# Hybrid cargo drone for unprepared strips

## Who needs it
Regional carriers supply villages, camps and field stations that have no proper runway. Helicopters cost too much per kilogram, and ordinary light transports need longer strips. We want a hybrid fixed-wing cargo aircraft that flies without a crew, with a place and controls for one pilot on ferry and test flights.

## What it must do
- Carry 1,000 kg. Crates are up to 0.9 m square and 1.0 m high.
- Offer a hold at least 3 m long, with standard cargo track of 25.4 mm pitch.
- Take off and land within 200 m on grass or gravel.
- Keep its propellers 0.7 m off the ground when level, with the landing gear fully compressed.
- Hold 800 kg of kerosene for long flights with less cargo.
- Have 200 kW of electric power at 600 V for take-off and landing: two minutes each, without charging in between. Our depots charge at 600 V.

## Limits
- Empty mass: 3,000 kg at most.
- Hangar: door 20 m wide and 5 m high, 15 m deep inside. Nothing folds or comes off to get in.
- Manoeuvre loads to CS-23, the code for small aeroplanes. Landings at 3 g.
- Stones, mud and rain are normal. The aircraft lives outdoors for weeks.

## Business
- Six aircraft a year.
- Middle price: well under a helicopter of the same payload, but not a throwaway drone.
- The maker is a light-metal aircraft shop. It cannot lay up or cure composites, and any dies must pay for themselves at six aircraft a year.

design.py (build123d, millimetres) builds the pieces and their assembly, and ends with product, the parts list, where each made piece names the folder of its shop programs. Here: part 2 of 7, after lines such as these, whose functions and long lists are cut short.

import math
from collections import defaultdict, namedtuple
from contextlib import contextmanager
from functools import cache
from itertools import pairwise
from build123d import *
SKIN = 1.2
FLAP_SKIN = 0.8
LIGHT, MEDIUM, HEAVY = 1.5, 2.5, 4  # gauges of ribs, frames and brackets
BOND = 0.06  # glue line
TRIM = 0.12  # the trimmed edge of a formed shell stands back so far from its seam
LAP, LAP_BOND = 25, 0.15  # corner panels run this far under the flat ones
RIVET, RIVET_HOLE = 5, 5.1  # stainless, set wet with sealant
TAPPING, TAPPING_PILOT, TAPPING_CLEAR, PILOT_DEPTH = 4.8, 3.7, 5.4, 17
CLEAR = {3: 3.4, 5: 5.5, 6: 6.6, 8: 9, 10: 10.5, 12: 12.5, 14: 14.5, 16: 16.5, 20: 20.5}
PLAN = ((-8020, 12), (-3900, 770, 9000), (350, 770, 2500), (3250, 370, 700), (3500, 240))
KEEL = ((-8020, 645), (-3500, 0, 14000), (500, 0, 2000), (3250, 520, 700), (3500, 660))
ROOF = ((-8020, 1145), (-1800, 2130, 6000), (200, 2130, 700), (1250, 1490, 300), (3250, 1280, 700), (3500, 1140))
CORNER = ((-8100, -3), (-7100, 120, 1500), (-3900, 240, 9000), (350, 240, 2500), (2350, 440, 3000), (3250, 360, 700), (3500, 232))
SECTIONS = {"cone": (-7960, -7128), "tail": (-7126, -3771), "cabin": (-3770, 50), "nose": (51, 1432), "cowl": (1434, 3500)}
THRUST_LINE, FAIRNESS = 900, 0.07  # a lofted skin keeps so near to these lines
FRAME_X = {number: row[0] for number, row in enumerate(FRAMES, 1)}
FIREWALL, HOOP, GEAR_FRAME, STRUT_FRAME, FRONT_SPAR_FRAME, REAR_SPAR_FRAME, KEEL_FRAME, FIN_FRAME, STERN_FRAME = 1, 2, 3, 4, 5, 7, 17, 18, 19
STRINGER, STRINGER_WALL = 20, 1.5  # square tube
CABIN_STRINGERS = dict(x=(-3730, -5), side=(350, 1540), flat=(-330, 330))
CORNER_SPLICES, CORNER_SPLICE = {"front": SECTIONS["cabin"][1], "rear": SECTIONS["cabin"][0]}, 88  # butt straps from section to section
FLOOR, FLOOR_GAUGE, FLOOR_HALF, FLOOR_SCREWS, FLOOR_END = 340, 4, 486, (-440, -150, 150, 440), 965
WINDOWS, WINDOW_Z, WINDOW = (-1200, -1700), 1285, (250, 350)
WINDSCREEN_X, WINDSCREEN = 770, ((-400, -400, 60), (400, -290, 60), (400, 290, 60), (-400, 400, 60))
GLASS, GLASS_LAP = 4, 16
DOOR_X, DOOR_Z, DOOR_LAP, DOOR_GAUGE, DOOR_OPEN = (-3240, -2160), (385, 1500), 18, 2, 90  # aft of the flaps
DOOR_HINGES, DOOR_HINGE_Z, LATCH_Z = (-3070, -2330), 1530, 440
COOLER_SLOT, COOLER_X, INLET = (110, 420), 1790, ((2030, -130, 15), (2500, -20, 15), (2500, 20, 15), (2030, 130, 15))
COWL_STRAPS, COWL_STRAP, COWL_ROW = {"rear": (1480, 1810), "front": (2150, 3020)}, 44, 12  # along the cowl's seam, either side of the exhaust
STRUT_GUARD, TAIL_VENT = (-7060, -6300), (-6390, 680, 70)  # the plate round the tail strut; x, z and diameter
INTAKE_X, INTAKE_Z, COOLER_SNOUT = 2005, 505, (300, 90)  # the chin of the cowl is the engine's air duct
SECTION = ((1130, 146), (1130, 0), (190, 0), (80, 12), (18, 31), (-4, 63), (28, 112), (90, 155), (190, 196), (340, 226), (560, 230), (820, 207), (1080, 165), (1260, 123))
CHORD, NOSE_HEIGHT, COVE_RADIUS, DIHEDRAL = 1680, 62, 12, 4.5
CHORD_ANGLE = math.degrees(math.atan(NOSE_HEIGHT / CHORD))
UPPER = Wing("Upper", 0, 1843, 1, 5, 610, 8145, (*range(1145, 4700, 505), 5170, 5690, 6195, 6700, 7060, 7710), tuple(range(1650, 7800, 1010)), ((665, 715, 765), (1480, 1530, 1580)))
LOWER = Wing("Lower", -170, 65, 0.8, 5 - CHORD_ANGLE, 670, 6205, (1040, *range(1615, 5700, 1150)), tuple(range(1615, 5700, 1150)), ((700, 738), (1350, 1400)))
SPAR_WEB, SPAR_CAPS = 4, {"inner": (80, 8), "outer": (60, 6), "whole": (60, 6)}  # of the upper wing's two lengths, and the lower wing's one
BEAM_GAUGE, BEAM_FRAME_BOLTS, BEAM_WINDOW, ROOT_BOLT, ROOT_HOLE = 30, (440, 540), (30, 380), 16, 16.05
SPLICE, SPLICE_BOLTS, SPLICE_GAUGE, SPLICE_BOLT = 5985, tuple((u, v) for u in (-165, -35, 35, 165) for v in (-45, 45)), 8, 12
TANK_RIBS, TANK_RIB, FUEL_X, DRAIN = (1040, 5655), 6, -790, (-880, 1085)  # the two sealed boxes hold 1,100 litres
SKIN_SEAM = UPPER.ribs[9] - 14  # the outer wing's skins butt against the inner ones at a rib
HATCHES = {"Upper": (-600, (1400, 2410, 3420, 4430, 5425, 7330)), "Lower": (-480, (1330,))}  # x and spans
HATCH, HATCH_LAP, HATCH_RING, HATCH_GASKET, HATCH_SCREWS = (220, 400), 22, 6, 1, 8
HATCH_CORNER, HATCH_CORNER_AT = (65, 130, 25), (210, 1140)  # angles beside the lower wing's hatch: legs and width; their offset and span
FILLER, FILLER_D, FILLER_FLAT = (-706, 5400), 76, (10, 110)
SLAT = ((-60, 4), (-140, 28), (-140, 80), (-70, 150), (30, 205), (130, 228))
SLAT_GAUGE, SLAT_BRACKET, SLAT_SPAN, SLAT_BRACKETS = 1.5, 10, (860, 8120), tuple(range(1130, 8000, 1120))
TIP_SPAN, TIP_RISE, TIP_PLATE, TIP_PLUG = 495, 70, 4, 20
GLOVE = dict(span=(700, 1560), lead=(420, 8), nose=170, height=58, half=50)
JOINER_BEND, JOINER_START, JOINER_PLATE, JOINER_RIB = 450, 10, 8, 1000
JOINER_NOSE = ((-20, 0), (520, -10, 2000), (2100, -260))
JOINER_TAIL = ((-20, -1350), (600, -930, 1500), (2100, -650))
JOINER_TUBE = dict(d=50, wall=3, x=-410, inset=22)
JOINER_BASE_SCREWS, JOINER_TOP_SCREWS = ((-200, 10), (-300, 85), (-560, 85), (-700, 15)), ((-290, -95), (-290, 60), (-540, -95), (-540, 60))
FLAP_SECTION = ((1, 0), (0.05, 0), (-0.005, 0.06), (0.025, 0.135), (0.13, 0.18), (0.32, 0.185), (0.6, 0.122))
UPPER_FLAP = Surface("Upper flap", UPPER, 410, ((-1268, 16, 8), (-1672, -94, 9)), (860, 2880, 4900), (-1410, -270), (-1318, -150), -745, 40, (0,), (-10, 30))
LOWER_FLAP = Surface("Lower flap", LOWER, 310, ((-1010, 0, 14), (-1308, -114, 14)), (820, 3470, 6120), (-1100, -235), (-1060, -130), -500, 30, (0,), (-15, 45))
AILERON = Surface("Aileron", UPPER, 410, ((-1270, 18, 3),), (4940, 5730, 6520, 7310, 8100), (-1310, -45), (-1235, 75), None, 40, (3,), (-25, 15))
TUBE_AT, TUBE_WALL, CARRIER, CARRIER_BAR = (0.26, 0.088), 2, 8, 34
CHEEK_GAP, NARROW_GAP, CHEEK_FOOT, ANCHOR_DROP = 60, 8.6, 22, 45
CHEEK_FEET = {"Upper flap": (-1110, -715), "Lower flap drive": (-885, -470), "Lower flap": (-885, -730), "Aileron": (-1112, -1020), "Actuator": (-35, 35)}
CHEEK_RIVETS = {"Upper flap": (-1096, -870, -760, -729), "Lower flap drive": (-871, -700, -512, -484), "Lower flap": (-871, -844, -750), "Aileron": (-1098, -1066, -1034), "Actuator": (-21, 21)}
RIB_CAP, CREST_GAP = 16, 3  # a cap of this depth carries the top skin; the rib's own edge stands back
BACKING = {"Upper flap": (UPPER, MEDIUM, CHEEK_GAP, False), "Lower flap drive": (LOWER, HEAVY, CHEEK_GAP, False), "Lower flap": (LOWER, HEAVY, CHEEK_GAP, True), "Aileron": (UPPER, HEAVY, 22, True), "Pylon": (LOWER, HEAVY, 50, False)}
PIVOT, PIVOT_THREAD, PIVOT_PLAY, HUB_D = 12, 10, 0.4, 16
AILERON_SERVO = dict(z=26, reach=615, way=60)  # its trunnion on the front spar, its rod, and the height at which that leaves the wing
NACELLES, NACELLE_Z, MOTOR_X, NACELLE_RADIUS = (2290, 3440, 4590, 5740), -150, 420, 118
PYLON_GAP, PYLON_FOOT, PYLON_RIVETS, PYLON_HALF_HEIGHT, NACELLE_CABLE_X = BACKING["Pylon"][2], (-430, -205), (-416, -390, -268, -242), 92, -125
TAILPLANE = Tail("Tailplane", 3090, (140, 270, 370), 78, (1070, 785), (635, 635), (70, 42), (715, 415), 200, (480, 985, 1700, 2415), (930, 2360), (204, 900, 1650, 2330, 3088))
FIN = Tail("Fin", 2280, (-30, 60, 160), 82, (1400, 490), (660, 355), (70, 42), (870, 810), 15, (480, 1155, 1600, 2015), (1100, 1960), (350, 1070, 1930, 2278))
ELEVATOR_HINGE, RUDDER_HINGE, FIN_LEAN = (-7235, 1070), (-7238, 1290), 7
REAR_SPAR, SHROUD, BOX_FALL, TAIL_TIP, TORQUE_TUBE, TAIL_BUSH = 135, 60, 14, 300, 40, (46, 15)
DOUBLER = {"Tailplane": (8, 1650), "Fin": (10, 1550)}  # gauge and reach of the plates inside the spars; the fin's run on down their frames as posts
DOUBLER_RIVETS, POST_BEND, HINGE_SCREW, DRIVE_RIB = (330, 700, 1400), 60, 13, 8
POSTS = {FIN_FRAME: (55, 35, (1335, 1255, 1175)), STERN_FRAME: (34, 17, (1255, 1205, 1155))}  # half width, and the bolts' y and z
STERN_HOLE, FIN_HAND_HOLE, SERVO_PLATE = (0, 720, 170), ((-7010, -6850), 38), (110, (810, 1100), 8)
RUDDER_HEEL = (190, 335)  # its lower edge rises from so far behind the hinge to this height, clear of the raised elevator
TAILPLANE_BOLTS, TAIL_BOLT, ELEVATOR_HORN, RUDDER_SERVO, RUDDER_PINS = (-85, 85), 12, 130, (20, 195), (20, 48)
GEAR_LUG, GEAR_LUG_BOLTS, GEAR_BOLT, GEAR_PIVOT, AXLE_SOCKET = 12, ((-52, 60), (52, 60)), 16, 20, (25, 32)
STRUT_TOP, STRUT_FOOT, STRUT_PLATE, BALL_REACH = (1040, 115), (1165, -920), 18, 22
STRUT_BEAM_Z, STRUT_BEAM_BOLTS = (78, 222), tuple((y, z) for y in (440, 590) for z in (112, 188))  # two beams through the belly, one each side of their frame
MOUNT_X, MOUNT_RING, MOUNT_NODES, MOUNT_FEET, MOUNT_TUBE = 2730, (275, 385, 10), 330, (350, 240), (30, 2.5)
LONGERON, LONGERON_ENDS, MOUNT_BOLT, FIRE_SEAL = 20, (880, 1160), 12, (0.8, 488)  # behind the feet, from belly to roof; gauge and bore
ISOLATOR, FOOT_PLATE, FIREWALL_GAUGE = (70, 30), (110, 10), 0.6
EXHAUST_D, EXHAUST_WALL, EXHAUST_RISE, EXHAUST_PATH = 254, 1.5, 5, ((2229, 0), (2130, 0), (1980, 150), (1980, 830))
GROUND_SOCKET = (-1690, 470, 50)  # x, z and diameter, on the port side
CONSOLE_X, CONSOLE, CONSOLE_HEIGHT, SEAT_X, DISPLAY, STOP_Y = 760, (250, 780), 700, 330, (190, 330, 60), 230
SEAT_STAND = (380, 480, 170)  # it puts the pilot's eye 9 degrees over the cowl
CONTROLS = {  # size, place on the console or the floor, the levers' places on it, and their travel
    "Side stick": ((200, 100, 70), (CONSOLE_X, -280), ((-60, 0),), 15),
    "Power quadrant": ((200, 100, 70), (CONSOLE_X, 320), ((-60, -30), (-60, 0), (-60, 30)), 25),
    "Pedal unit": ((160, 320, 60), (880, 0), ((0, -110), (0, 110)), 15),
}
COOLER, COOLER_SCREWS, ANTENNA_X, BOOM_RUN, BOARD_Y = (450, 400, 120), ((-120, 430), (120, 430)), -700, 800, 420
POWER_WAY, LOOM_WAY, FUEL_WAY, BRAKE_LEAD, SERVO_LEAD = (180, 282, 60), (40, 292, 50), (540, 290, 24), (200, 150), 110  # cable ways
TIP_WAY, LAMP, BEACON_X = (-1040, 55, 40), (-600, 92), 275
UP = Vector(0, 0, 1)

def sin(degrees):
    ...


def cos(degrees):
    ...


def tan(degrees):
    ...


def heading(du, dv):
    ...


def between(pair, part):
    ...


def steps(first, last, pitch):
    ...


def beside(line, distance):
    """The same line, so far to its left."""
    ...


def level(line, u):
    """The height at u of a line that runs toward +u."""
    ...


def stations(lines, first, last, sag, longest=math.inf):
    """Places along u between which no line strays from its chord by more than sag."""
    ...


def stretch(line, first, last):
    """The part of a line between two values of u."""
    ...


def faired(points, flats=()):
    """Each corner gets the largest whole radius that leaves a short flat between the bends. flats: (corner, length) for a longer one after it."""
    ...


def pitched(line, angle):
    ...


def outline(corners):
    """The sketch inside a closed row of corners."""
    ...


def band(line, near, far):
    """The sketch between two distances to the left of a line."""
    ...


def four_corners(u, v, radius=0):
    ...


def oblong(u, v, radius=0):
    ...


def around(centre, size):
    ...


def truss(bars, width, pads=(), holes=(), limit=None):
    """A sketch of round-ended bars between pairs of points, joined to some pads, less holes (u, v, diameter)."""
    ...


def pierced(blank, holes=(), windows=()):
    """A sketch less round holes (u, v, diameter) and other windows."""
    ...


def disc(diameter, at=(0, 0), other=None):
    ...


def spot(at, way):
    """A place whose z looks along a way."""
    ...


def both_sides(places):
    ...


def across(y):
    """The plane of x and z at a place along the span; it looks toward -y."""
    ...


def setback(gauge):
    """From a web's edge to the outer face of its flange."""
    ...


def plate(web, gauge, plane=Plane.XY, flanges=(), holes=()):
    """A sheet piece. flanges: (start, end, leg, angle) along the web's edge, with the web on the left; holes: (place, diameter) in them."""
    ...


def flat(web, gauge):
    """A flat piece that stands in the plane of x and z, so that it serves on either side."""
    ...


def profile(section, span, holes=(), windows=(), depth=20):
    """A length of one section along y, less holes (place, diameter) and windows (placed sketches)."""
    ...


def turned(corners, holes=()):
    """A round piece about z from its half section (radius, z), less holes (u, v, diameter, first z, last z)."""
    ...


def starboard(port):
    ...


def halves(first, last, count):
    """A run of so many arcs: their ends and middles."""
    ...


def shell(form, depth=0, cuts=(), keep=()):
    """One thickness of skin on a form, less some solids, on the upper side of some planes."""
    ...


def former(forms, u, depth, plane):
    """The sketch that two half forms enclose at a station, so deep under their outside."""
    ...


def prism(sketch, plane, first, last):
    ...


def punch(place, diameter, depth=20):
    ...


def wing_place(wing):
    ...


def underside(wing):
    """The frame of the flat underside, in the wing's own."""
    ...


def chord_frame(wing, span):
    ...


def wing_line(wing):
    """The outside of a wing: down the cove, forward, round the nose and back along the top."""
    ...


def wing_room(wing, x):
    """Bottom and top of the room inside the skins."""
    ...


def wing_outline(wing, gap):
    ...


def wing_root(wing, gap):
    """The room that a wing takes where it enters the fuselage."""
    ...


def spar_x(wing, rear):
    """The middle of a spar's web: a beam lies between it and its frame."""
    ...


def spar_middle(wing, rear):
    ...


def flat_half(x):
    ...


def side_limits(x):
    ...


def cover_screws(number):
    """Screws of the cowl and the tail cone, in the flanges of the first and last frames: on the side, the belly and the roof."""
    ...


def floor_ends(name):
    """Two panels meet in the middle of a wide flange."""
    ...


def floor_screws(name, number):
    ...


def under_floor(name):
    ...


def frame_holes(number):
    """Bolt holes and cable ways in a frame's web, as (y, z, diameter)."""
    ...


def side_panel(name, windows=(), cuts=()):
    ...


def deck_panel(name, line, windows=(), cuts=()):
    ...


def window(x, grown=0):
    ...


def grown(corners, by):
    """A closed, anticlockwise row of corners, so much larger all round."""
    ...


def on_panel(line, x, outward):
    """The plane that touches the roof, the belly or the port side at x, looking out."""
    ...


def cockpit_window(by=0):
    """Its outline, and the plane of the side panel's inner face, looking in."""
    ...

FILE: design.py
def make_nose_roof():
    return deck_panel("nose", ROOF, cuts=[prism(outline(WINDSCREEN), on_panel(ROOF, WINDSCREEN_X, 1), -20, 20)])


def make_cabin_roof():
    return deck_panel("cabin", ROOF, [disc(14, (ANTENNA_X, 0))])


def make_tail_roof():
    gauge, (hand, half) = DOUBLER["Fin"][0], FIN_HAND_HOLE
    slots = [oblong(around(FRAME_X[number] + way * gauge / 2, gauge + 5), around(0, 2 * POSTS[number][0] + 5), 2) for number, way in ((FIN_FRAME, -1), (STERN_FRAME, 1))]
    return deck_panel("tail", ROOF, [*slots, oblong(hand, (-half, half), 30)])


@cache
def make_nose_side_left():
    return side_panel("nose", cuts=[prism(*cockpit_window(), -20, 20)])


def cabin_side(windows):
    return side_panel("cabin", windows, [wing_root(wing, 2) for wing in (UPPER, LOWER)])


def door_screws():
    """Through each hinge's fixed leaf, as x and z."""
    return [(x + u, DOOR_HINGE_Z + 38) for x in DOOR_HINGES for u in (-30, 30)]


def make_cabin_side_left():
    return cabin_side([oblong(DOOR_X, DOOR_Z, 120), *map(window, WINDOWS), disc(GROUND_SOCKET[2], GROUND_SOCKET[:2]), *(disc(RIVET_HOLE, point) for point in door_screws() + ground_socket_rivets())])


def make_cabin_side_right():
    return starboard(cabin_side([window(x) for x in WINDOWS]))


@cache
def make_tail_side_left():
    x, z = ELEVATOR_HINGE
    slots = ((x + REAR_SPAR - 3, x + REAR_SPAR + 32, TAILPLANE.half[0] - BOX_FALL + 4), (x + TAILPLANE.front[0] - 32, x + TAILPLANE.front[0] + 3, TAILPLANE.half[0] + 2))
    return side_panel("tail", [disc(TAIL_VENT[2], TAIL_VENT[:2]), *(oblong((first, last), (z - half, z + half), 3) for first, last, half in slots)])


def corner_point(x, v, upper):
    """Round a corner from the deck (v = 0) to the side (v = 1), and on along them for v down to -1 and up to 2."""
    radius, way, turn = level(CORNER, x), 1 if upper else -1, 90 * min(max(v, 0), 1)
    y = flat_half(x) + radius * sin(turn) + LAP * min(v, 0)
    return Vector(x, y, side_limits(x)[upper] + way * (radius * cos(turn) - LAP * max(v - 1, 0)))


def corner_form(name, upper):
    return lambda x, v: corner_point(x, v, upper), stations((PLAN, CORNER, ROOF if upper else KEEL), *SECTIONS[name], FAIRNESS), [(-1, 0), halves(0, 1, 1), (1, 2)]


def strut_beam_x():
    """The outer faces of the two beams."""
    return around(FRAME_X[STRUT_FRAME] + HEAVY / 2, 2 * (BALL_REACH + STRUT_PLATE))


def strut_slot():
    """For the struts' beams: its corners in z and x, and its reach in y."""
    first, last = strut_beam_x()
    return four_corners((STRUT_BEAM_Z[0] - 3, STRUT_BEAM_Z[1] + 3), (first - 2, last + 2), 3), (500, 900)


def splice_form(end, upper):
    """The lower front strap stops under the struts' beams."""
    ends = around(CORNER_SPLICES[end], CORNER_SPLICE)
    return lambda x, v: corner_point(x, v, upper), stations((PLAN, CORNER, ROOF if upper else KEEL), *ends, FAIRNESS / 2, 30), [halves(0, 1 if upper or end == "rear" else 0.5, 1)]


def corner_splice(end, upper):
    return shell(splice_form(end, upper), 2 * (SKIN + LAP_BOND))


def corner_panel(name, upper):
    slot, reach = strut_slot()
    cuts = ([wing_root(UPPER, 2)] if upper else [wing_root(LOWER, 2), prism(outline(slot), Plane.ZX, *reach)]) if name == "cabin" else []
    return shell(corner_form(name, upper), SKIN + LAP_BOND, cuts)


HALF_ROUND = [(-3, -2), halves(-2, -1, 1), (-1, 1), halves(1, 2, 1), (2, 3)]


def cowl_form(upper):
    """From the thrust line on one side, over the top or under the chin, to the thrust line on the other."""

    def point(x, v):
        side, part = math.copysign(1, v), abs(v)
        found = corner_point(x, min(max(part - 1, 0), 1), upper)
        z = between((found.Z, THRUST_LINE + (0.5 if upper else -0.5)), max(part - 2, 0))
        return Vector(x, side * found.Y * min(part, 1), z)

    return point, stations((PLAN, CORNER, ROOF if upper else KEEL), *SECTIONS["cowl"], 2 * FAIRNESS, 45), HALF_ROUND


def exhaust_place():
    return Pos(0, 0, THRUST_LINE) * Rot(180 - EXHAUST_RISE, 0, 0)


def exhaust_opening():
    """Its diameter, its middle in z and x, and its reach in y."""
    x = EXHAUST_PATH[-1][0]
    return EXHAUST_D + 40, (THRUST_LINE + level(PLAN, x) * tan(EXHAUST_RISE), x), (-800, -300)


def exhaust_port():
    diameter, middle, reach = exhaust_opening()
    return prism(disc(diameter, middle), Plane.ZX, *reach)


def strap_plane():
    """The outside of the cowl along its seam, where it is straight; it looks out."""
    return on_panel(PLAN, COWL_STRAPS["front"][0], 1)


def seam_screw(x, upper):
    return spot((x, level(PLAN, x), THRUST_LINE + COWL_ROW * (1 if upper else -1)), strap_plane().z_dir)


def strap_screws(name):
    first, last = COWL_STRAPS[name]
    return [seam_screw(x, True) for x in steps(first + 25, last - 25, 210)]


def stay_screw():
    return seam_screw(MOUNT_X - 20, False)


def cowl_screws(upper):
    seam = [place for name in COWL_STRAPS for place in strap_screws(name)] if upper else [stay_screw()]
    return [place for place in both_sides(cover_screws(FIREWALL)) if (place.position.Z > THRUST_LINE) == upper] + both_sides(seam)


def strap_place():
    plane = strap_plane().offset(-SKIN - LAP_BOND - MEDIUM / 2)
    return Plane(plane.origin + UP * THRUST_LINE, x_dir=plane.x_dir, z_dir=UP).location


def cowl_strap(name):
    """Bonded in the lower half; the upper half is screwed to it."""
    local = lambda place: tuple((strap_place().inverse() * place).position)[::2]
    holes = [(*local(place), TAPPING_PILOT) for place in strap_screws(name)] + [(*local(stay_screw()), TAPPING_CLEAR)] * (name == "front")
    return flat(pierced(oblong([local(seam_screw(x, True))[0] for x in COWL_STRAPS[name]], around(0, COWL_STRAP), 6), holes), MEDIUM)


@cache
def make_cowl_stay_left():
    """On the back of the mount's ring; its flange lies inside the cowl's strap."""
    lean, back = -heading(*tuple(strap_plane().x_dir)[:2]), setback(LIGHT)
    face = level(PLAN, MOUNT_X) - (SKIN + LAP_BOND + MEDIUM + 0.1) / cos(lean)
    edge, z = face - back * tan(45 - lean / 2), (THRUST_LINE - 30, THRUST_LINE + 10)
    hole = stay_screw() * Pos(0, 0, -SKIN - MEDIUM - LIGHT / 2)
    return plate(oblong((-edge, -MOUNT_NODES - 24), z), LIGHT, Plane((MOUNT_X, 0, 0), x_dir=(0, -1, 0), z_dir=(-1, 0, 0)), [((-edge, z[1]), (-edge, z[0]), 28, 90 - lean)], [(hole, TAPPING_PILOT)])


def inside_cowl(x, gap):
    """The cowl's section, in y and z, so far inside it."""
    return oblong(around(0, 2 * (level(PLAN, x) - gap)), (level(KEEL, x) + gap, level(ROOF, x) - gap), level(CORNER, x) - gap)


def make_fire_seal():
    """It parts the hot bay from the air that the engine breathes; the isolators clamp it to the mount's ring."""
    x, (gauge, bore) = MOUNT_X + MOUNT_RING[2], FIRE_SEAL
    holes = [(0, THRUST_LINE, bore), (0, THRUST_LINE + 252, 30), (-40, THRUST_LINE - 250, 24), *((v, THRUST_LINE + u, CLEAR[GEAR_BOLT]) for u, v in engine_pads())]
    return plate(pierced(inside_cowl(x, 6), holes, [oblong((-600, 600), (0, INTAKE_Z + LIGHT + 1))]), gauge, Plane.YZ.offset(x))


def chin_half(x, z, gap):
    return flat_half(x) + math.sqrt((level(CORNER, x) - gap) ** 2 - (side_limits(x)[0] - z) ** 2)


def make_intake_floor():
    """The lid of the duct from the flush inlet to the fire seal; sealant closes its edges to the cowl."""
    side = tuple((x, chin_half(x, INTAKE_Z, SKIN + 1)) for x in steps(INTAKE_X, MOUNT_X + MOUNT_RING[2], 60))
    return plate(outline(side + tuple((x, -y) for x, y in side[::-1])), LIGHT, Plane.XY.offset(INTAKE_Z))


def make_intake_wall():
    """The duct's rear end, with the opening that feeds the oil cooler. Its foot points aft, its head forward."""
    back, lean = setback(LIGHT), heading(1, level(KEEL, INTAKE_X + 1) - level(KEEL, INTAKE_X))
    low, high = level(KEEL, INTAKE_X) + (SKIN + 0.1) / cos(lean) + back * tan(45 - lean / 2), INTAKE_Z - back
    foot, top = flat_half(INTAKE_X) - 10, chin_half(INTAKE_X, high, 4) - 30
    snout = oblong(around(0, COOLER_SNOUT[0] - 10), around(COOLER_SCREWS[0][1], COOLER_SNOUT[1] - 10), 10)
    web = pierced(inside_cowl(INTAKE_X, SKIN + 1), windows=[oblong((-700, 700), z) for z in ((0, low), (high, 2000))] + [snout])
    return plate(web, LIGHT, Plane((INTAKE_X, 0, 0), x_dir=(0, -1, 0), z_dir=(-1, 0, 0)), [((-foot, low), (foot, low), 22, 90 - lean), ((top, high), (-top, high), 22, -90)])


def chin_openings():
    """The oil cooler's outlet and the engine's flush inlet."""
    return [four_corners(around(COOLER_X, COOLER_SLOT[0]), around(0, COOLER_SLOT[1]), 15), INLET]


def make_upper_cowl():
    return shell(cowl_form(True), cuts=[exhaust_port(), *(punch(place, TAPPING_CLEAR) for place in cowl_screws(True))])


def make_lower_cowl():
    openings = [prism(outline(corners), Plane.XY, 0, THRUST_LINE) for corners in chin_openings()]
    return shell(cowl_form(False), cuts=[exhaust_port(), *openings, *(punch(place, TAPPING_CLEAR) for place in cowl_screws(False))])


def cone_form():
    """The port half, from the keel to the roof's middle."""

    def point(x, v):
        part = abs(v)
        found = corner_point(x, min(max(2 - part, 0), 1), v > 0)
        return Vector(x, between((found.Y, 0.3), max(part - 2, 0)), between((sum(side_limits(x)) / 2, found.Z), min(part, 1)))

    return point, stations((CORNER,), *SECTIONS["cone"], FAIRNESS, 100), HALF_ROUND


@cache
def make_tail_cone_left():
    x, z = ELEVATOR_HINGE
    slot = prism(oblong((x - 26, x + 300), (z - 26, z + 26), 25), Plane.XZ, -300, -50)
    return shell(cone_form(), cuts=[slot, *(punch(place, TAPPING_CLEAR) for place in cover_screws(STERN_FRAME))])


def make_firewall():
    x = FRAME_X[FIREWALL]
    blank = oblong(around(0, 2 * level(PLAN, x) - 40), (level(KEEL, x) + 22, level(ROOF, x) - 20), level(CORNER, x) - 20)
    return plate(pierced(blank, [*frame_holes(FIREWALL), *((y, THRUST_LINE - 230, 24) for y in (-150, -60, 60, 150))]), FIREWALL_GAUGE, Plane.YZ)


def floor_panel(name):
    holes = [(place.position.X, place.position.Y, TAPPING_CLEAR) for number in under_floor(name) for place in floor_screws(name, number)]
    if name == "cockpit":
        size, at, *_ = CONTROLS["Pedal unit"]
        holes += [(x + u, v, RIVET_HOLE) for x, desk_size in ((SEAT_X, SEAT_STAND), (CONSOLE_X, CONSOLE)) for u, v in desk_rivets(desk_size)]
        holes += [(CONSOLE_X - 60, STOP_Y, 36), *((*point, CLEAR[8]) for point in case_screws(size, at))]
    return plate(pierced(oblong(floor_ends(name), (-FLOOR_HALF, FLOOR_HALF), 10), holes), FLOOR_GAUGE)


def make_cabin_window():
    return flat(window(0, GLASS_LAP), GLASS)


def make_cockpit_window():
    return flat(cockpit_window(GLASS_LAP - 6)[0], GLASS)


def make_windscreen():
    return plate(outline(grown(WINDSCREEN, GLASS_LAP)), GLASS)


def door_rivets():
    return [(x + u, DOOR_HINGE_Z - 58) for x in DOOR_HINGES for u in (-30, 30)]


def make_door():
    """It lies outside the opening; its own y = 0 is its inner face."""
    blank = oblong((DOOR_X[0] - DOOR_LAP, DOOR_X[1] + DOOR_LAP), (DOOR_Z[0] - DOOR_LAP, DOOR_Z[1] + DOOR_LAP), 120 + DOOR_LAP)
    holes = [(sum(DOOR_X) / 2, LATCH_Z, 18), *((x, z, RIVET_HOLE) for x, z in door_rivets())]
    return plate(pierced(blank, holes, [window(x) for x in door_windows()]), DOOR_GAUGE, across(DOOR_GAUGE))


def door_windows():
    return around(sum(DOOR_X) / 2, WINDOWS[0] - WINDOWS[1])


def stiffener(length, gauge):
    half = length / 2
    return plate(oblong((-half, half), (-25, 25)), gauge, Plane.XZ, [((-half, -25), (half, -25), 30, 90), ((half, 25), (-half, 25), 30, 90)])


def make_door_stiffener():
    return stiffener(DOOR_X[1] - DOOR_X[0] - 120, LIGHT)


def make_door_post():
    """Ahead of the doorway, from stringer to stringer."""
    low, high = CABIN_STRINGERS["side"]
    return stiffener(high - low - STRINGER - 4, MEDIUM)


# Wing skins, spars and ribs


def wing_strip(wing, part):
    """The section of one of the four skins, which butt over the spar caps."""
    front, rear = spar_x(wing, False), spar_x(wing, True)
    line = wing_line(wing)
    with BuildSketch() as strip:
        add(band({"top": (line[6][:2], *line[7:]), "bottom": (line[1][:2], line[2], line[3][:2]), "cove": (*line[:2], line[2][:2]), "nose": (line[1][:2], *line[2:])}[part], 0, SKIN))
        add(oblong({"top": (-2000, front - 0.3), "bottom": (rear + 0.3, front - 0.3), "cove": (-2000, rear - 0.3), "nose": (front + 0.3, 100)}[part], (-400, 400)), mode=Mode.INTERSECT)
    return strip.sketch


def cheek_rivets(name):
    """Under the feet of a pair of cheeks, in the frame of the face that they stand on; they look down."""
    y = (NARROW_GAP if name == "Aileron" else CHEEK_GAP) / 2 + setback(HEAVY) + CHEEK_FOOT / 2
    return [Pos(x, side * y, -HEAVY) * Rot(180, 0, 0) for x in CHEEK_RIVETS[name] for side in (1, -1)]


def hinge_stations(surface):
    return surface.stations[surface is AILERON :]


def cheek_name(surface, station):
    """Where a lower flap is driven, its cheeks are long and carry the actuator too, as all of an upper flap's can."""
    return surface.name + " drive" * (surface is LOWER_FLAP and surface.stations.index(station) in surface.driven)


def servo_anchor():
    """Where an aileron servo's cheeks stand on the front spar, in the wing's frame."""
    return Pos(spar_x(UPPER, False) - SPAR_WEB / 2, AILERON.stations[AILERON.driven[0]], AILERON_SERVO["z"]) * Rot(0, 90, 0)


def pylon_rivets(span):
    y = PYLON_GAP / 2 + setback(HEAVY) + CHEEK_FOOT / 2
    return [Pos(x, span + side * y, -HEAVY) * Rot(180, 0, 0) for x in PYLON_RIVETS for side in (1, -1)]


def hard_points(wing):
    """The name and span of each pair of cheeks or pylons under a wing."""
    hinges = [(cheek_name(surface, station), station) for surface in (UPPER_FLAP, LOWER_FLAP, AILERON) if surface.wing is wing for station in hinge_stations(surface)]
    return hinges + [("Pylon", span) for span in NACELLES * (wing is LOWER)]


def foot_rivets(name):
    return pylon_rivets(0) if name == "Pylon" else cheek_rivets(name)


def is_backed(name, place):
    """Whether a rivet goes on into the flange of a rib."""
    wing, _, _, behind = BACKING[name]
    return ((underside(wing) * place).position.X < spar_x(wing, True)) == behind


def skin_rivets(wing):
    """All that goes through the underside, in its frame."""
    return [Pos(0, span, 0) * place for name, span in hard_points(wing) for place in foot_rivets(name)]


def hatch_places(wing):
    x, spans = HATCHES[wing.name]
    return [underside(wing) * Pos(x, span, 0) for span in spans]


def hatch_screws():
    return [((HATCH[0] + HATCH_LAP) / 2 * cos(turn), (HATCH[1] + HATCH_LAP) / 2 * sin(turn)) for turn in steps(0, 360, 360 / HATCH_SCREWS)[:-1]]


def aileron_rod_way(x):
    """The middle of the slot for the aileron's push rod, in the wing's frame."""
    return underside(UPPER) * Pos(x, AILERON.stations[AILERON.driven[0]], AILERON_SERVO["way"]) * Rot(0, 90, 0)


def skin_span(wing, outer):
    return (wing.root, wing.tip) if wing is LOWER else (SKIN_SEAM + 0.3, wing.tip) if outer else (wing.root, SKIN_SEAM - 0.3)


def is_handed(wing, part, outer):
    """The other skins serve on either side, and are drawn about their middle."""
    return part in ("bottom", "cove") or (part == "top" and wing is UPPER and not outer)


def wing_skin(wing, part, outer=False):
    holes, windows, under = [], [], underside(wing)
    if part in ("bottom", "cove"):
        holes += [(under * place, RIVET_HOLE) for place in skin_rivets(wing)]
    if part == "cove":
        surface = UPPER_FLAP if wing is UPPER else LOWER_FLAP
        holes += [(under * Pos(-SECTION[0][0] * wing.scale + 50, surface.stations[k], 0), 16) for k in surface.driven]
    if part == "bottom":
        windows += [place * disc(HATCH[0], other=HATCH[1]) for place in hatch_places(wing)]
        holes += [(place * Pos(point), CLEAR[5]) for place in hatch_places(wing) for point in hatch_screws()]
    if wing is UPPER and part == "bottom":
        holes.append((under * Pos(DRAIN), 14))
        holes += [(joiner_to_upper() * Pos(x, y, 0), CLEAR[8]) for x, y in JOINER_TOP_SCREWS]
    if wing is UPPER and part == "cove":
        windows.append(aileron_rod_way(-SECTION[0][0]) * oblong((-42, 42), (-18, 18), 12))
    if wing is UPPER and part == "top":
        holes.append((filler_place(), FILLER_D))
    if wing is LOWER and part == "nose":
        holes += [(under * Pos(NACELLE_CABLE_X, k * (NACELLES[1] - NACELLES[0]), 0), 26) for k in range(-2, 3)]  # four for cables; the inmost drains their duct
    first, last = skin_span(wing, outer)
    return profile(wing_strip(wing, part), (first, last) if is_handed(wing, part, outer) else around(0, last - first), holes, windows)


def filler_place():
    x, span = FILLER
    top = lambda u: wing_room(UPPER, u)[1] + SKIN + BOND
    return spot((x, span, top(x)), (top(x - 1) - top(x + 1), 0, 2))


def spar_section(wing, rear, part):
    """An I whose caps follow the skins."""
    x, (width, cap), corners = spar_x(wing, rear), SPAR_CAPS[part], []
    for upper, way in ((0, 1), (1, -1)):
        face = lambda u: between([wing_room(wing, edge)[upper] for edge in around(x, width)], (u - x) / width + 0.5)
        row = ((-SPAR_WEB / 2, cap, 3), (-width / 2, cap, 1), (-width / 2, 0, 0), (width / 2, 0, 0), (width / 2, cap, 1), (SPAR_WEB / 2, cap, 3))
        corners += [(x + way * u, face(x + way * u) + way * depth, radius) for u, depth, radius in row]
    return outline(corners)


def spar_holes(wing, rear, part):
    """(span, height, diameter) in a spar's web."""
    middle = spar_middle(wing, rear)
    holes = [(span, middle, ROOT_HOLE) for cluster in wing.root_bolts for span in cluster if part != "outer"]
    holes += [(SPLICE + u, middle + v, CLEAR[SPLICE_BOLT]) for u, v in SPLICE_BOLTS if part == ("inner" if u < 0 else "outer")]
    if part == "outer" and rear:
        way = aileron_rod_way(spar_x(wing, rear)).position
        holes += [(way.Y, way.Z, 64), (way.Y - SERVO_LEAD, way.Z, 16)]
    if part == "outer" and not rear:
        holes += [(*tuple((servo_anchor() * place).position)[1:], RIVET_HOLE) for place in cheek_rivets("Actuator")]
    return holes


def spar_span(wing, part):
    return {"inner": (wing.root, SPLICE - 0.5), "outer": (SPLICE + 0.5, wing.tip), "whole": (wing.root, wing.tip)}[part]


def spar(wing, rear, part):
    holes = [(spot((spar_x(wing, rear), span, z), (1, 0, 0)), diameter) for span, z, diameter in spar_holes(wing, rear, part)]
    return profile(spar_section(wing, rear, part), spar_span(wing, part), holes)


def wing_beam(wing, rear):
    """A shallow vee from wing to wing. It carries the root moments across, so that its frame takes only the lift."""
    (bottom, top), middle, (inner, outer) = wing_room(wing, spar_x(wing, rear)), spar_middle(wing, rear), wing.root_bolts
    solid = wing is UPPER and not rear  # the skins run nearly level there, so it can be deeper
    half, end = math.floor((top - bottom) / 2) - (14 if solid else 18), outer[-1] + 32
    port = lambda points: pitched(tuple((span, middle + height, *radius) for span, height, *radius in points), DIHEDRAL)
    twin = lambda points: tuple((-u, *rest) for u, *rest in points[::-1])
    arm = port(((inner[-1] + 60, -half, 300), (end, -30, 20), (end, 30, 20), (inner[-1] + 60, half, 300)))
    keel, crown = ((0, (middle + way * half) / cos(DIHEDRAL), 300) for way in (-1, 1))
    window = port(four_corners(BEAM_WINDOW, around(0, 0.8 * half), 18))
    holes = [(u, v, diameter) for spans, diameter in ((BEAM_FRAME_BOLTS, CLEAR[ROOT_BOLT]), (inner + outer, ROOT_HOLE)) for u, v in port((span, 0) for span in spans)]
    return flat(pierced(outline((keel, *arm, crown, *twin(arm))), [*holes, *twin(holes)], [] if solid else [outline(window), outline(twin(window))]), BEAM_GAUGE)


def make_spar_splice():
    blank = oblong(around(0, 2 * SPLICE_BOLTS[-1][0] + 60), (-68, 68), 20)
    return flat(pierced(blank, [(u, v, CLEAR[SPLICE_BOLT]) for u, v in SPLICE_BOLTS]), SPLICE_GAUGE)


def rib_top(wing, behind, depth):
    """The curve under the top skin, over the box or behind it."""
    line, rear = beside(wing_line(wing), SKIN + BOND + depth), spar_x(wing, True)
    box = rear + SPAR_WEB / 2 + cap_room(wing), spar_x(wing, False) - SPAR_WEB / 2 - cap_room(wing)
    cove = wing_line(wing)[0][0] + 12, rear - SPAR_WEB / 2 - cap_room(wing) + 8
    return stretch((*line[:5:-1], line[5][:2]), *(cove if behind else box))


def rib_crest(wing, behind):
    top = rib_top(wing, behind, CREST_GAP)
    return outline((*((x, z - 40) for x, z in (top[0], top[-1])), *top[::-1]))


def rib_cap(wing, behind):
    """It is set to the skin's curve in the jig and bonded to the side of its rib."""
    return flat(outline((*rib_top(wing, behind, RIB_CAP), *rib_top(wing, behind, 0)[::-1])), HEAVY)


def flanged_rib(corners, flanged, holes, backs=None, crest=()):
    """corners: anticlockwise, on the faces that the flanges touch; flanged: the corners at which a flange starts.
    backs: the cheek or pylon that it backs; it is then the port one of a pair, and takes the rivets of that foot."""
    wing, gauge, gap, _ = BACKING[backs] if backs else (None, LIGHT, 0, False)
    web, flanges = grown(corners, -setback(gauge)), []
    leg, angle = (setback(HEAVY) + CHEEK_FOOT - setback(gauge), -90) if backs else (20, 90)
    for k in flanged:
        a, b = Vector(web[k][:2]), Vector(web[(k + 1) % len(web)][:2])
        short = (b - a).normalized() * 3
        flanges.append((tuple(a + short)[:2], tuple(b - short)[:2], leg, angle))
    rivets = [(underside(wing) * place * Pos(0, 0, -HEAVY - SKIN), RIVET_HOLE) for place in foot_rivets(backs) if place.position.Y > 0 and is_backed(backs, place)] if backs else []
    return plate(truss([], 0, [outline(web), *crest], holes), gauge, across(gap / 2 + gauge if backs else 0), flanges, rivets)


def cap_room(wing):
    """What a rib leaves free beside a spar's middle."""
    return SPAR_CAPS["inner" if wing is UPPER else "whole"][0] / 2 + 12


def fuel_way():
    return FUEL_X, wing_room(UPPER, FUEL_X)[0] + 34


def box_rib(wing, backs=None):
    """Between the spars; its end flanges are the cleats."""
    rear, front, cap = spar_x(wing, True) + SPAR_WEB / 2, spar_x(wing, False) - SPAR_WEB / 2, cap_room(wing)
    room = lambda x: wing_room(wing, x)
    corners = [(x, room(x)[0]) for x in (rear + cap, front - cap)] + [(front, room(front)[0] + 45), (front, room(front)[1] - 45)]
    corners += [(x, room(x)[1]) for x in (front - cap, rear + cap)] + [(rear, room(rear)[1] - 45), (rear, room(rear)[0] + 45)]
    holes = [(x, sum(room(x)) / 2, 2 * round((0.22 if backs else 0.27) * (room(x)[1] - room(x)[0]))) for x in steps(rear + 100, front - 100, 150)]
    holes += [(*fuel_way(), 22)] * (backs == "Upper flap")
    return flanged_rib(tuple(corners), (0, 2, 6), holes, backs, [rib_crest(wing, False)])


def cove_rib(wing, backs):
    """Behind the rear spar, from the cove's floor to the top skin."""
    web, room = spar_x(wing, True) - SPAR_WEB / 2, lambda x: wing_room(wing, x)
    cap, top = web - cap_room(wing) + 8, wing_line(wing)[0][0]
    (heel, floor), (x, z) = pitched(((-SECTION[0][0] * wing.scale, SKIN + BOND), (-1062, 80)), wing.incidence)
    corners = ((heel, floor), (cap, room(cap)[0]), (web, room(web)[0] + 40), (web, room(web)[1] - 45), (cap, room(cap)[1]), (top, room(top)[1]))
    return flanged_rib(corners, (0, 2), [(x, z, 84)] * (wing is UPPER), backs, [rib_crest(wing, True)])


def tank_rib(outlet):
    """It fills the box, close round the spars' caps; a fillet of sealant runs round its edge."""
    (width, cap), line = SPAR_CAPS["inner"], beside(wing_line(UPPER), SKIN + BOND)

    def round_cap(rear, upper):
        x, inward = spar_x(UPPER, rear), 1 if rear else -1
        face = lambda u: between([wing_room(UPPER, edge)[upper] for edge in around(x, width)], (u - x) / width + 0.5) + (cap + BOND) * (-1 if upper else 1)
        web, edge = x + inward * (SPAR_WEB / 2 + BOND), x + inward * (width / 2 + BOND)
        return (web, face(web), 3), (edge, face(edge))

    first, last = round_cap(True, 1)[1][0], round_cap(False, 1)[1][0]
    top, floor = stretch((*line[:5:-1], line[5][:2]), first, last), [(x, wing_room(UPPER, x)[0]) for x in (first, last)]
    corners = (*round_cap(True, 0), *floor, *round_cap(False, 0)[::-1], *round_cap(False, 1), *top[::-1], *round_cap(True, 1)[::-1])
    return flat(pierced(outline(corners), [(*fuel_way(), CLEAR[16])] * outlet), TANK_RIB)


def make_tank_outlet():
    """A bulkhead union along z, from the rib's dry face; its strainer stands in the fuel."""
    return turned(((5, 36), (7, 36), (7, 12), (14, 12), (14, 0), (8, 0), (8, -30), (6.5, -30), (6.5, -80), (5, -80)))


def make_tank_drain():
    return turned(((0, -10), (6.95, -10), (6.95, BOND), (16, BOND), (15, 2), (0, 2)))


def duct_place(wing):
    """The cable way through the nose ribs."""
    x = spar_x(wing, False) + 75
    return x, sum(wing_room(wing, x)) / 2 - 4


def nose_rib(wing):
    web, cap = spar_x(wing, False) + SPAR_WEB / 2 + setback(LIGHT), spar_x(wing, False) + cap_room(wing)
    bottom, top = wing_room(wing, web)
    with BuildSketch() as blank:
        add(wing_outline(wing, -SKIN - BOND))
        add(outline(((web, top - 45), (web, bottom + 45), (cap + 6, bottom - 2), (50, bottom - 50), (50, top + 50), (cap + 6, top + 2))), mode=Mode.INTERSECT)
    return plate(pierced(blank.sketch, [(*duct_place(wing), 74)]), LIGHT, across(0), [((web, top - 48), (web, bottom + 48), 20, 90)])


def hatch_plate(gauge, screw, opened=True):
    holes = [(*point, screw) for point in hatch_screws()]
    return plate(pierced(disc(HATCH[0] + 2 * HATCH_LAP, other=HATCH[1] + 2 * HATCH_LAP), holes, [disc(HATCH[0], other=HATCH[1])] * opened), gauge)


def make_hatch_cover():
    return hatch_plate(SKIN, CLEAR[5], opened=False)


def make_hatch_corner():
    short, long, width = HATCH_CORNER
    return flat(outline(((0, 0, 10), (short, 0, 5), (short, width, 5), (width, width, 5), (width, long, 5), (0, long, 5))), MEDIUM)


def make_hatch_gasket():
    return hatch_plate(HATCH_GASKET, CLEAR[5])


def make_hatch_ring():
    """Bonded inside the skin; its screws go in with thread sealant."""
    return hatch_plate(HATCH_RING, 5)


def slat_line():
    return pitched(faired(tuple((-behind, height) for behind, height in SLAT)), UPPER.incidence)


def make_slat():
    """Two to a wing; they meet on the middle bracket."""
    return profile(band(slat_line(), 0, SLAT_GAUGE), around(0, (SLAT_SPAN[1] - SLAT_SPAN[0]) / 2 - 1))


def make_slat_bracket():
    """It fills the slot between the slat and the wing's nose."""
    with BuildSketch() as web:
        add(outline((*beside(slat_line(), SLAT_GAUGE + BOND), (-130, 100), (-30, 30))))
        add(wing_outline(UPPER, BOND), mode=Mode.SUBTRACT)
    return flat(pierced(web.sketch, [(70, 72, 56)]), SLAT_BRACKET)


def glove_form():
    """The root's forward sweep: a round nose, and two flats that run back into the wing."""

    def point(span, v):
        lead = between(GLOVE["lead"], (span - GLOVE["span"][0]) / (GLOVE["span"][1] - GLOVE["span"][0]))
        turn, root = 90 * min(max(v, -1), 1), lead - GLOVE["nose"]
        return Vector(between((root + GLOVE["nose"] * cos(turn), -210), max(abs(v) - 1, 0)), span, GLOVE["height"] + GLOVE["half"] * sin(turn))

    return point, steps(*GLOVE["span"], 45), [(-2, -1), halves(-1, 1, 6), (1, 2)]


def glove_slot(start=600):
    """For the struts' beams: its corners in x and y, and its reach in z."""
    first, last = (x - LOWER.x for x in strut_beam_x())
    return four_corners((first - 3, last + 3), (start, STRUT_TOP[0] + 60), 3), (-20, GLOVE["height"])


@cache
def make_glove_left():
    side = oblong((-1000, level(PLAN, 0) + 1), (0, level(ROOF, 0)), level(CORNER, 0))
    fuselage = prism(side, Plane(wing_place(LOWER).inverse() * Plane.YZ.location), -600, 600)
    corners, reach = glove_slot()
    return shell(glove_form(), cuts=[prism(wing_outline(LOWER, BOND), Plane.XZ, -1700, -600), fuselage, prism(outline(corners), Plane.XY, *reach)])


# Wing tips and joiners


def aerofoil(v, upper):
    """The wing's section as parts of its chord, behind the nose and off the chord line; v runs from 0 at the nose to 1."""
    root = math.sqrt(2) * sin(45 * v)
    behind = root**2
    return behind, root * (1 - behind) * (0.287 if upper else 0.045 + 0.1 * (1 - behind) ** 4)


AEROFOIL_RUN = [halves(0, 0.25, 4), halves(0.25, 1, 5)]


def half_aerofoil(v, upper, chord, fullness):
    """Distance behind the nose, and height; the halves lie a glue line apart and meet at a blunt trailing edge."""
    behind, height = aerofoil(v, upper)
    return behind * chord, (1 if upper else -1) * (height * chord * fullness + behind * (SKIN + 0.05) + TRIM)


def tip_form(upper):
    def point(span, v):
        part = span / TIP_SPAN
        lead, trail = 150 * part**6, CHORD - 130 * part**6
        behind, height = half_aerofoil(v, upper, trail - lead, 1 - 0.6 * part**3)
        return Vector(-lead - behind, span, height + TIP_RISE * part**3)

    return point, steps(0, TIP_SPAN, 35), AEROFOIL_RUN


def tip_former(span, depth):
    return former([tip_form(upper) for upper in (True, False)], span, depth, across(span))


def make_tip_plug():
    """Foam in the root of the tip cap, as far back as there is room."""
    with BuildSketch() as web:
        add(tip_former(TIP_PLUG, SKIN + 0.15))
        add(oblong((-0.85 * CHORD, 50), (-300, 300)), mode=Mode.INTERSECT)
    return flat(pierced(web.sketch, [TIP_WAY]), TIP_PLUG)


def make_tip_rib():
    return flat(pierced(tip_former(TIP_SPAN, 0), [(*LAMP, 16)]), MEDIUM)

def end_plate(wing, forms, gauge, holes):
    """It closes a wing and carries the tip cap or the joiner: the wing's outline with the tail of the whole section."""
    _, cove, *skin = wing_line(wing)
    with BuildSketch() as web:
        add(former(forms, 0, 0, across(0)))
        add(Rot(0, 0, -wing.incidence - CHORD_ANGLE) * Pos(NOSE_HEIGHT * wing.scale * sin(wing.incidence), -NOSE_HEIGHT * wing.scale * cos(wing.incidence)) * outline((cove[:2], *skin)))
    return flat(pierced(web.sketch, holes), gauge)


def make_upper_end_plate():
    return end_plate(UPPER, [tip_form(upper) for upper in (True, False)], TIP_PLATE, [TIP_WAY])


def joiner_place():
    return wing_place(LOWER) * chord_frame(LOWER, LOWER.tip + JOINER_PLATE)


def joiner_height():
    """From the joiner's own origin up to the upper wing's underside, which is parallel to its xy plane."""
    return (joiner_place().inverse() * wing_place(UPPER) * underside(UPPER)).position.Z


def joiner_top():
    return Pos(0, JOINER_START + JOINER_BEND, joiner_height())


def joiner_to_upper():
    return wing_place(UPPER).inverse() * joiner_place() * joiner_top()


def joiner_length():
    return JOINER_START + math.pi / 2 * JOINER_BEND + joiner_height() - JOINER_BEND - JOINER_PLATE


def joiner_plane(run):
    """The section so far along the joiner; its y looks toward the inside of the bend."""
    turn = min(max(math.degrees((run - JOINER_START) / JOINER_BEND), 0), 90)
    rest = run - JOINER_START - math.radians(turn) * JOINER_BEND
    origin = (0, JOINER_START + JOINER_BEND * sin(turn) + rest * cos(turn), JOINER_BEND * (1 - cos(turn)) + rest * sin(turn))
    return Plane(origin, x_dir=(1, 0, 0), z_dir=(0, -cos(turn), -sin(turn)))


JOINER_TILT = Rot(-45, 0, 0)  # the shells lie so in their dies


def joiner_form(inner, tilt=JOINER_TILT):
    length = joiner_length()

    @cache
    def station(run):
        plane = Plane(tilt * joiner_plane(run).location)
        return plane.origin, plane.x_dir, plane.y_dir

    def point(run, v):
        lead, (origin, forward, inward) = level(JOINER_NOSE, run), station(run)
        behind, height = half_aerofoil(v, inner, lead - level(JOINER_TAIL, run), 1 + 0.3 * run / length)
        return origin + forward * (lead - behind) + inward * height

    upright = JOINER_START + math.pi / 2 * JOINER_BEND
    return point, [TRIM, *steps(JOINER_START, upright, 30)[:-1], *steps(upright, JOINER_RIB, 50)[:-1], *steps(JOINER_RIB, length - TRIM, 250)], AEROFOIL_RUN


def joiner_rib(run, holes):
    """Its face toward the upper wing lies at run."""
    with BuildSketch() as web:
        add(former([joiner_form(inner, Location()) for inner in (True, False)], run, SKIN + 0.15, joiner_plane(run)))
        add(oblong((between((level(JOINER_NOSE, run), level(JOINER_TAIL, run)), 0.85), 50), (-300, 300)), mode=Mode.INTERSECT)
    return flat(pierced(web.sketch, [(JOINER_TUBE["x"], JOINER_TUBE["inset"], JOINER_TUBE["d"] + 0.2), *holes]), JOINER_PLATE)


def make_joiner_base_rib():
    return joiner_rib(JOINER_PLATE, [(-110, 35, 30), *((x, z, CLEAR[8]) for x, z in JOINER_BASE_SCREWS)])


def make_joiner_rib():
    return joiner_rib(JOINER_RIB, [(-250, 28, 40)])


def make_lower_end_plate():
    holes = [(-110, 35, 30), *((x, z, 8) for x, z in JOINER_BASE_SCREWS)]
    return end_plate(LOWER, [joiner_form(inner, Location()) for inner in (True, False)], JOINER_PLATE, holes)


def joiner_spar_line():
    y, z = JOINER_START + JOINER_BEND - JOINER_TUBE["inset"], JOINER_TUBE["inset"]
    return (0.5, z), (y, z, JOINER_BEND - JOINER_TUBE["inset"]), (y, joiner_height() - 0.5)


def make_joiner_spar():
    with BuildPart() as piece:
        with BuildLine(Plane.XZ) as path:
            FilletPolyline(*(corner[:2] for corner in joiner_spar_line()), radius=joiner_spar_line()[1][2])
        bore = [(0, 0, JOINER_TUBE["d"] - 2 * JOINER_TUBE["wall"])]
        sweep(Plane(path.line @ 0, z_dir=(1, 0, 0)) * pierced(disc(JOINER_TUBE["d"]), bore), path.line)
    return piece.part


def make_joiner_foot():
    blank = outline(((-195, -18, 30), (-290, 120, 60), (-545, 120, 60), (-685, 0, 12), (-545, -150, 60), (-290, -150, 60)))
    holes = [(JOINER_TUBE["x"], -JOINER_TUBE["inset"], JOINER_TUBE["d"] + 0.2), *((x, y, CLEAR[8]) for x, y in JOINER_TOP_SCREWS)]
    return flat(pierced(blank, holes), JOINER_PLATE)


def make_joiner_nut_plate():
    (first, left), (last, right) = JOINER_TOP_SCREWS[2], JOINER_TOP_SCREWS[1]
    blank = pierced(oblong((first - 20, last + 20), (left - 20, right + 20), 15), [(x, y, 8) for x, y in JOINER_TOP_SCREWS], [oblong((first + 25, last - 25), (left + 25, right - 25), 20)])
    return flat(blank, JOINER_PLATE)


# Flaps and ailerons


def element_line(chord):
    """One sheet, wrapped from the trailing edge round the nose and back."""
    points = [(-behind * chord, height * chord) for behind, height in FLAP_SECTION]
    return faired((*points, (-chord, 2 * FLAP_SKIN + 0.1)))


def tube_at(surface):
    return -TUBE_AT[0] * surface.chord, TUBE_AT[1] * surface.chord


def element_span(surface):
    return around(0, surface.stations[1] - surface.stations[0] - CARRIER - 2 * BOND)


def element_skin(surface):
    return profile(band(element_line(surface.chord), 0, FLAP_SKIN), element_span(surface))


def core_section(surface):
    """The short bays of an aileron are filled only in the nose."""
    with BuildSketch() as core:
        add(outline(beside(element_line(surface.chord), FLAP_SKIN + 0.02)))
        add(oblong((-surface.chord * (0.45 if surface is AILERON else 0.9), 50), (-50, 200)), mode=Mode.INTERSECT)
    return pierced(core.sketch, [(*tube_at(surface), surface.tube + 0.2)])


def element_core(surface):
    return profile(core_section(surface), element_span(surface))


def element_stock(surface):
    return surface.tube, TUBE_WALL, surface.stations[-1] - surface.stations[0] + CARRIER


def tube_plug(surface):
    bore = surface.tube / 2 - TUBE_WALL + 0.04  # the ribs, pressed in
    return turned(((0, 0), (bore - 2, 0), (bore - 2, -10), (bore - 0.5, -10), (bore, -8), (bore, 0), (surface.tube / 2, 0), (surface.tube / 2 - 1, 2), (0, 2)))


def carrier(surface, hinged=True, horn=True):
    """The end rib of the elements, with a truss down to the hinge and out to the actuator's pin."""
    places = [Pos(x, z) * Rot(0, 0, droop) for x, z, droop in surface.elements]
    tubes = [tuple((place * Pos(*tube_at(surface))).position)[:2] for place in places]
    bars = [(surface.hinge, centre) for centre in tubes * hinged] + list(zip(tubes, tubes[1:]))
    holes = [(*centre, surface.tube + 0.2) for centre in tubes] + [(*surface.hinge, PIVOT + 0.05 if surface is AILERON else HUB_D)] * hinged
    if horn:
        bars += [(surface.horn, tubes[0])] + [(surface.horn, surface.hinge)] * (surface is not AILERON)
        holes.append((*surface.horn, PIVOT + 0.05))
    pads = [place * outline(element_line(surface.chord)) for place in places]
    pads += [outline((surface.hinge, surface.horn, tubes[0]))] * (horn and surface is LOWER_FLAP)
    return flat(truss(bars, CARRIER_BAR, pads, holes), CARRIER)


def cheek(name, bars, pins, side):
    """One of a pair of hinge plates, its foot turned outward. The bolt's shoulder passes the port one and seats on the other."""
    first, last = CHEEK_FEET[name]
    top, gap = -setback(HEAVY), NARROW_GAP if name == "Aileron" else CHEEK_GAP
    holes = [(*pin, PIVOT + 0.05 if side > 0 else CLEAR[PIVOT_THREAD]) for pin in pins]
    web = truss(bars, 30, [oblong((first, last), (top - 24, top))], holes, oblong((-3000, 3000), (-1000, top - 2)))
    plane = across(gap / 2 + HEAVY) if side > 0 else across(-gap / 2)
    rivets = [(place, RIVET_HOLE) for place in cheek_rivets(name) if place.position.Y * side > 0]
    return plate(web, HEAVY, plane, [((last, top), (first, top), CHEEK_FOOT, -90 * side)], rivets)


def hinge_cheek(surface, side, name=None):
    name = name or surface.name
    (first, last), pins = CHEEK_FEET[name], [surface.hinge]
    if surface is AILERON:
        return cheek(name, [((first + 60, -27), surface.hinge)], pins, side)
    bars = [((first + 18, -27), surface.hinge), ((last - 18, -27), surface.hinge)]
    if surface.anchor < last:
        pins.append((surface.anchor, -ANCHOR_DROP))
        bars += [((last - 60, -27), pins[1]), (bars[0][0], tuple(between((a, b), 0.5) for a, b in zip(*bars[1])))]
    return cheek(name, bars, pins, side)


def actuator_cheek(side):
    return cheek("Actuator", [((0, -20), (0, -ANCHOR_DROP))], [(0, -ANCHOR_DROP)], side)


def hinge_hub_section():
    half = CHEEK_GAP / 2 - PIVOT_PLAY / 2
    bore, outside = PIVOT / 2 + 0.03, HUB_D / 2 + 0.02
    return (bore, -half), (outside, -half), (outside, half - 0.6), (outside - 0.6, half), (bore, half)


def make_hinge_hub():
    return turned(hinge_hub_section())


# Tail


def along_tail(tail, pair, span):
    return between(pair, span / tail.span)


def tail_half(tail, span):
    """Half the thickness at the front spar; the tip is thinned and its nose rounded off."""
    return along_tail(tail, tail.half, span) - 12 * tip_part(tail, span)


def tip_part(tail, span):
    return max(1 - (tail.span - span) / TAIL_TIP, 0) ** 4


def fixed_form(tail, upper=True):
    """A round nose and a flatter arc up to the front spar, then a gentle fall to the shroud ahead of the hinge."""

    def point(span, v):
        front, half = along_tail(tail, tail.front, span), tail_half(tail, span)
        nose = along_tail(tail, tail.lead, span) - front - 100 * tip_part(tail, span)
        if v <= 1:
            run, rise = cos(tail.blend), 1 - sin(tail.blend)  # of the flatter arc, for each mm of its radius
            small = (half * run - nose * rise) / (run - rise)
            large = small + (nose - small) / run
            turn = between((0, tail.blend), 2 * v) if v <= 0.5 else between((tail.blend, 90), 2 * v - 1)
            x, z = (front + nose - small * (1 - cos(turn)), small * sin(turn)) if v <= 0.5 else (front + large * cos(turn), half - large * (1 - sin(turn)))
        else:
            x = between((front, SHROUD), v - 1)
            z = half - BOX_FALL * ((front - x) / (front - REAR_SPAR)) ** 2
        return Vector(x, span, (z + TRIM) * (1 if upper else -1))

    return point, [*tail.root[:-1], *steps(tail.root[-1], tail.span - TAIL_TIP, 250)[:-1], *steps(tail.span - TAIL_TIP, tail.span, 30)], [halves(0, 1, 2), halves(1, 2, 1)]


def tail_place(tail):
    if tail is TAILPLANE:
        return Pos(ELEVATOR_HINGE[0], 0, ELEVATOR_HINGE[1])
    return Pos(RUDDER_HINGE[0], 0, RUDDER_HINGE[1]) * Rot(0, -FIN_LEAN, 0) * Rot(90, 0, 0)


def fixed_shell(tail, upper):
    """Its root follows the fuselage's side or roof, and leaves the tail cone a straight way off."""
    line, out = (PLAN, Vector(0, 1, 0)) if tail is TAILPLANE else (ROOF, UP)
    roots = on_panel(line, FRAME_X[FIN_FRAME], 1).offset(1), Plane(out * (level(line, SECTIONS["cone"][1]) + 1.5), z_dir=out)
    return shell(fixed_form(tail, upper), keep=[Plane(tail_place(tail).inverse() * root.location) for root in roots])


def moving_form(tail, upper=True):
    """A round nose about the hinge, and straight from there to the trailing edge."""

    def point(span, v):
        radius, trail = along_tail(tail, tail.half, span) - BOX_FALL - 2, along_tail(tail, tail.trail, span)
        turn = 90 + heading(trail, radius)
        x, z = radius * cos(turn * min(v, 1)), radius * sin(turn * min(v, 1))
        x, z = between((x, -trail), max(v - 1, 0)), between((z, SKIN + 0.05), max(v - 1, 0))
        return Vector(x, span, (z + TRIM) * (1 if upper else -1))

    notches = [rudder_notch() + 2] * (tail is FIN) + [edge for span in tail.hinges for edge in around(span, TAIL_BUSH[1] + 8)]
    return point, (tail.start, *notches, tail.span), [halves(0, 1, 1), (1, 2)]


def rudder_notch():
    return RUDDER_SERVO[1] + RUDDER_PINS[-1] + 24


def moving_shell(tail, upper):
    """Its nose is notched round the hinge brackets, and the rudder's round its servo and cross bolts."""
    notches = [oblong((-38, 100), around(span, TAIL_BUSH[1] + 4), 4) for span in tail.hinges]
    notches += [oblong((-62, 100), (-50, rudder_notch()), 10)] * (tail is FIN)
    heel = Plane((-RUDDER_HEEL[0], FIN.start, 0), z_dir=(RUDDER_HEEL[1] - FIN.start, FIN.trail[0] - RUDDER_HEEL[0], 0))
    return shell(moving_form(tail, upper), cuts=[prism(notch, Plane.XY, -100, 100) for notch in notches], keep=[heel] * (tail is FIN))


def moving_rib(tail, number):
    """Welded to the torque tube; the first, which takes most of the torque, is of plate."""
    gauge = DRIVE_RIB if number == 1 else MEDIUM
    span = tail.moving_ribs[number - 1] + gauge / 2
    trail = along_tail(tail, tail.trail, span)
    with BuildSketch() as web:
        add(former([moving_form(tail, upper) for upper in (True, False)], span, SKIN + 0.1, across(span)))
        add(oblong((-0.92 * trail, 100), (-100, 100)), mode=Mode.INTERSECT)
    holes = [(0, 0, TORQUE_TUBE + 0.2)] + [(-part * trail, 0, round(1.1 * (1 - part) * (along_tail(tail, tail.half, span) - BOX_FALL))) for part in (0.2, 0.35, 0.5)]
    return flat(pierced(web.sketch, holes * (number < len(tail.moving_ribs))), gauge)
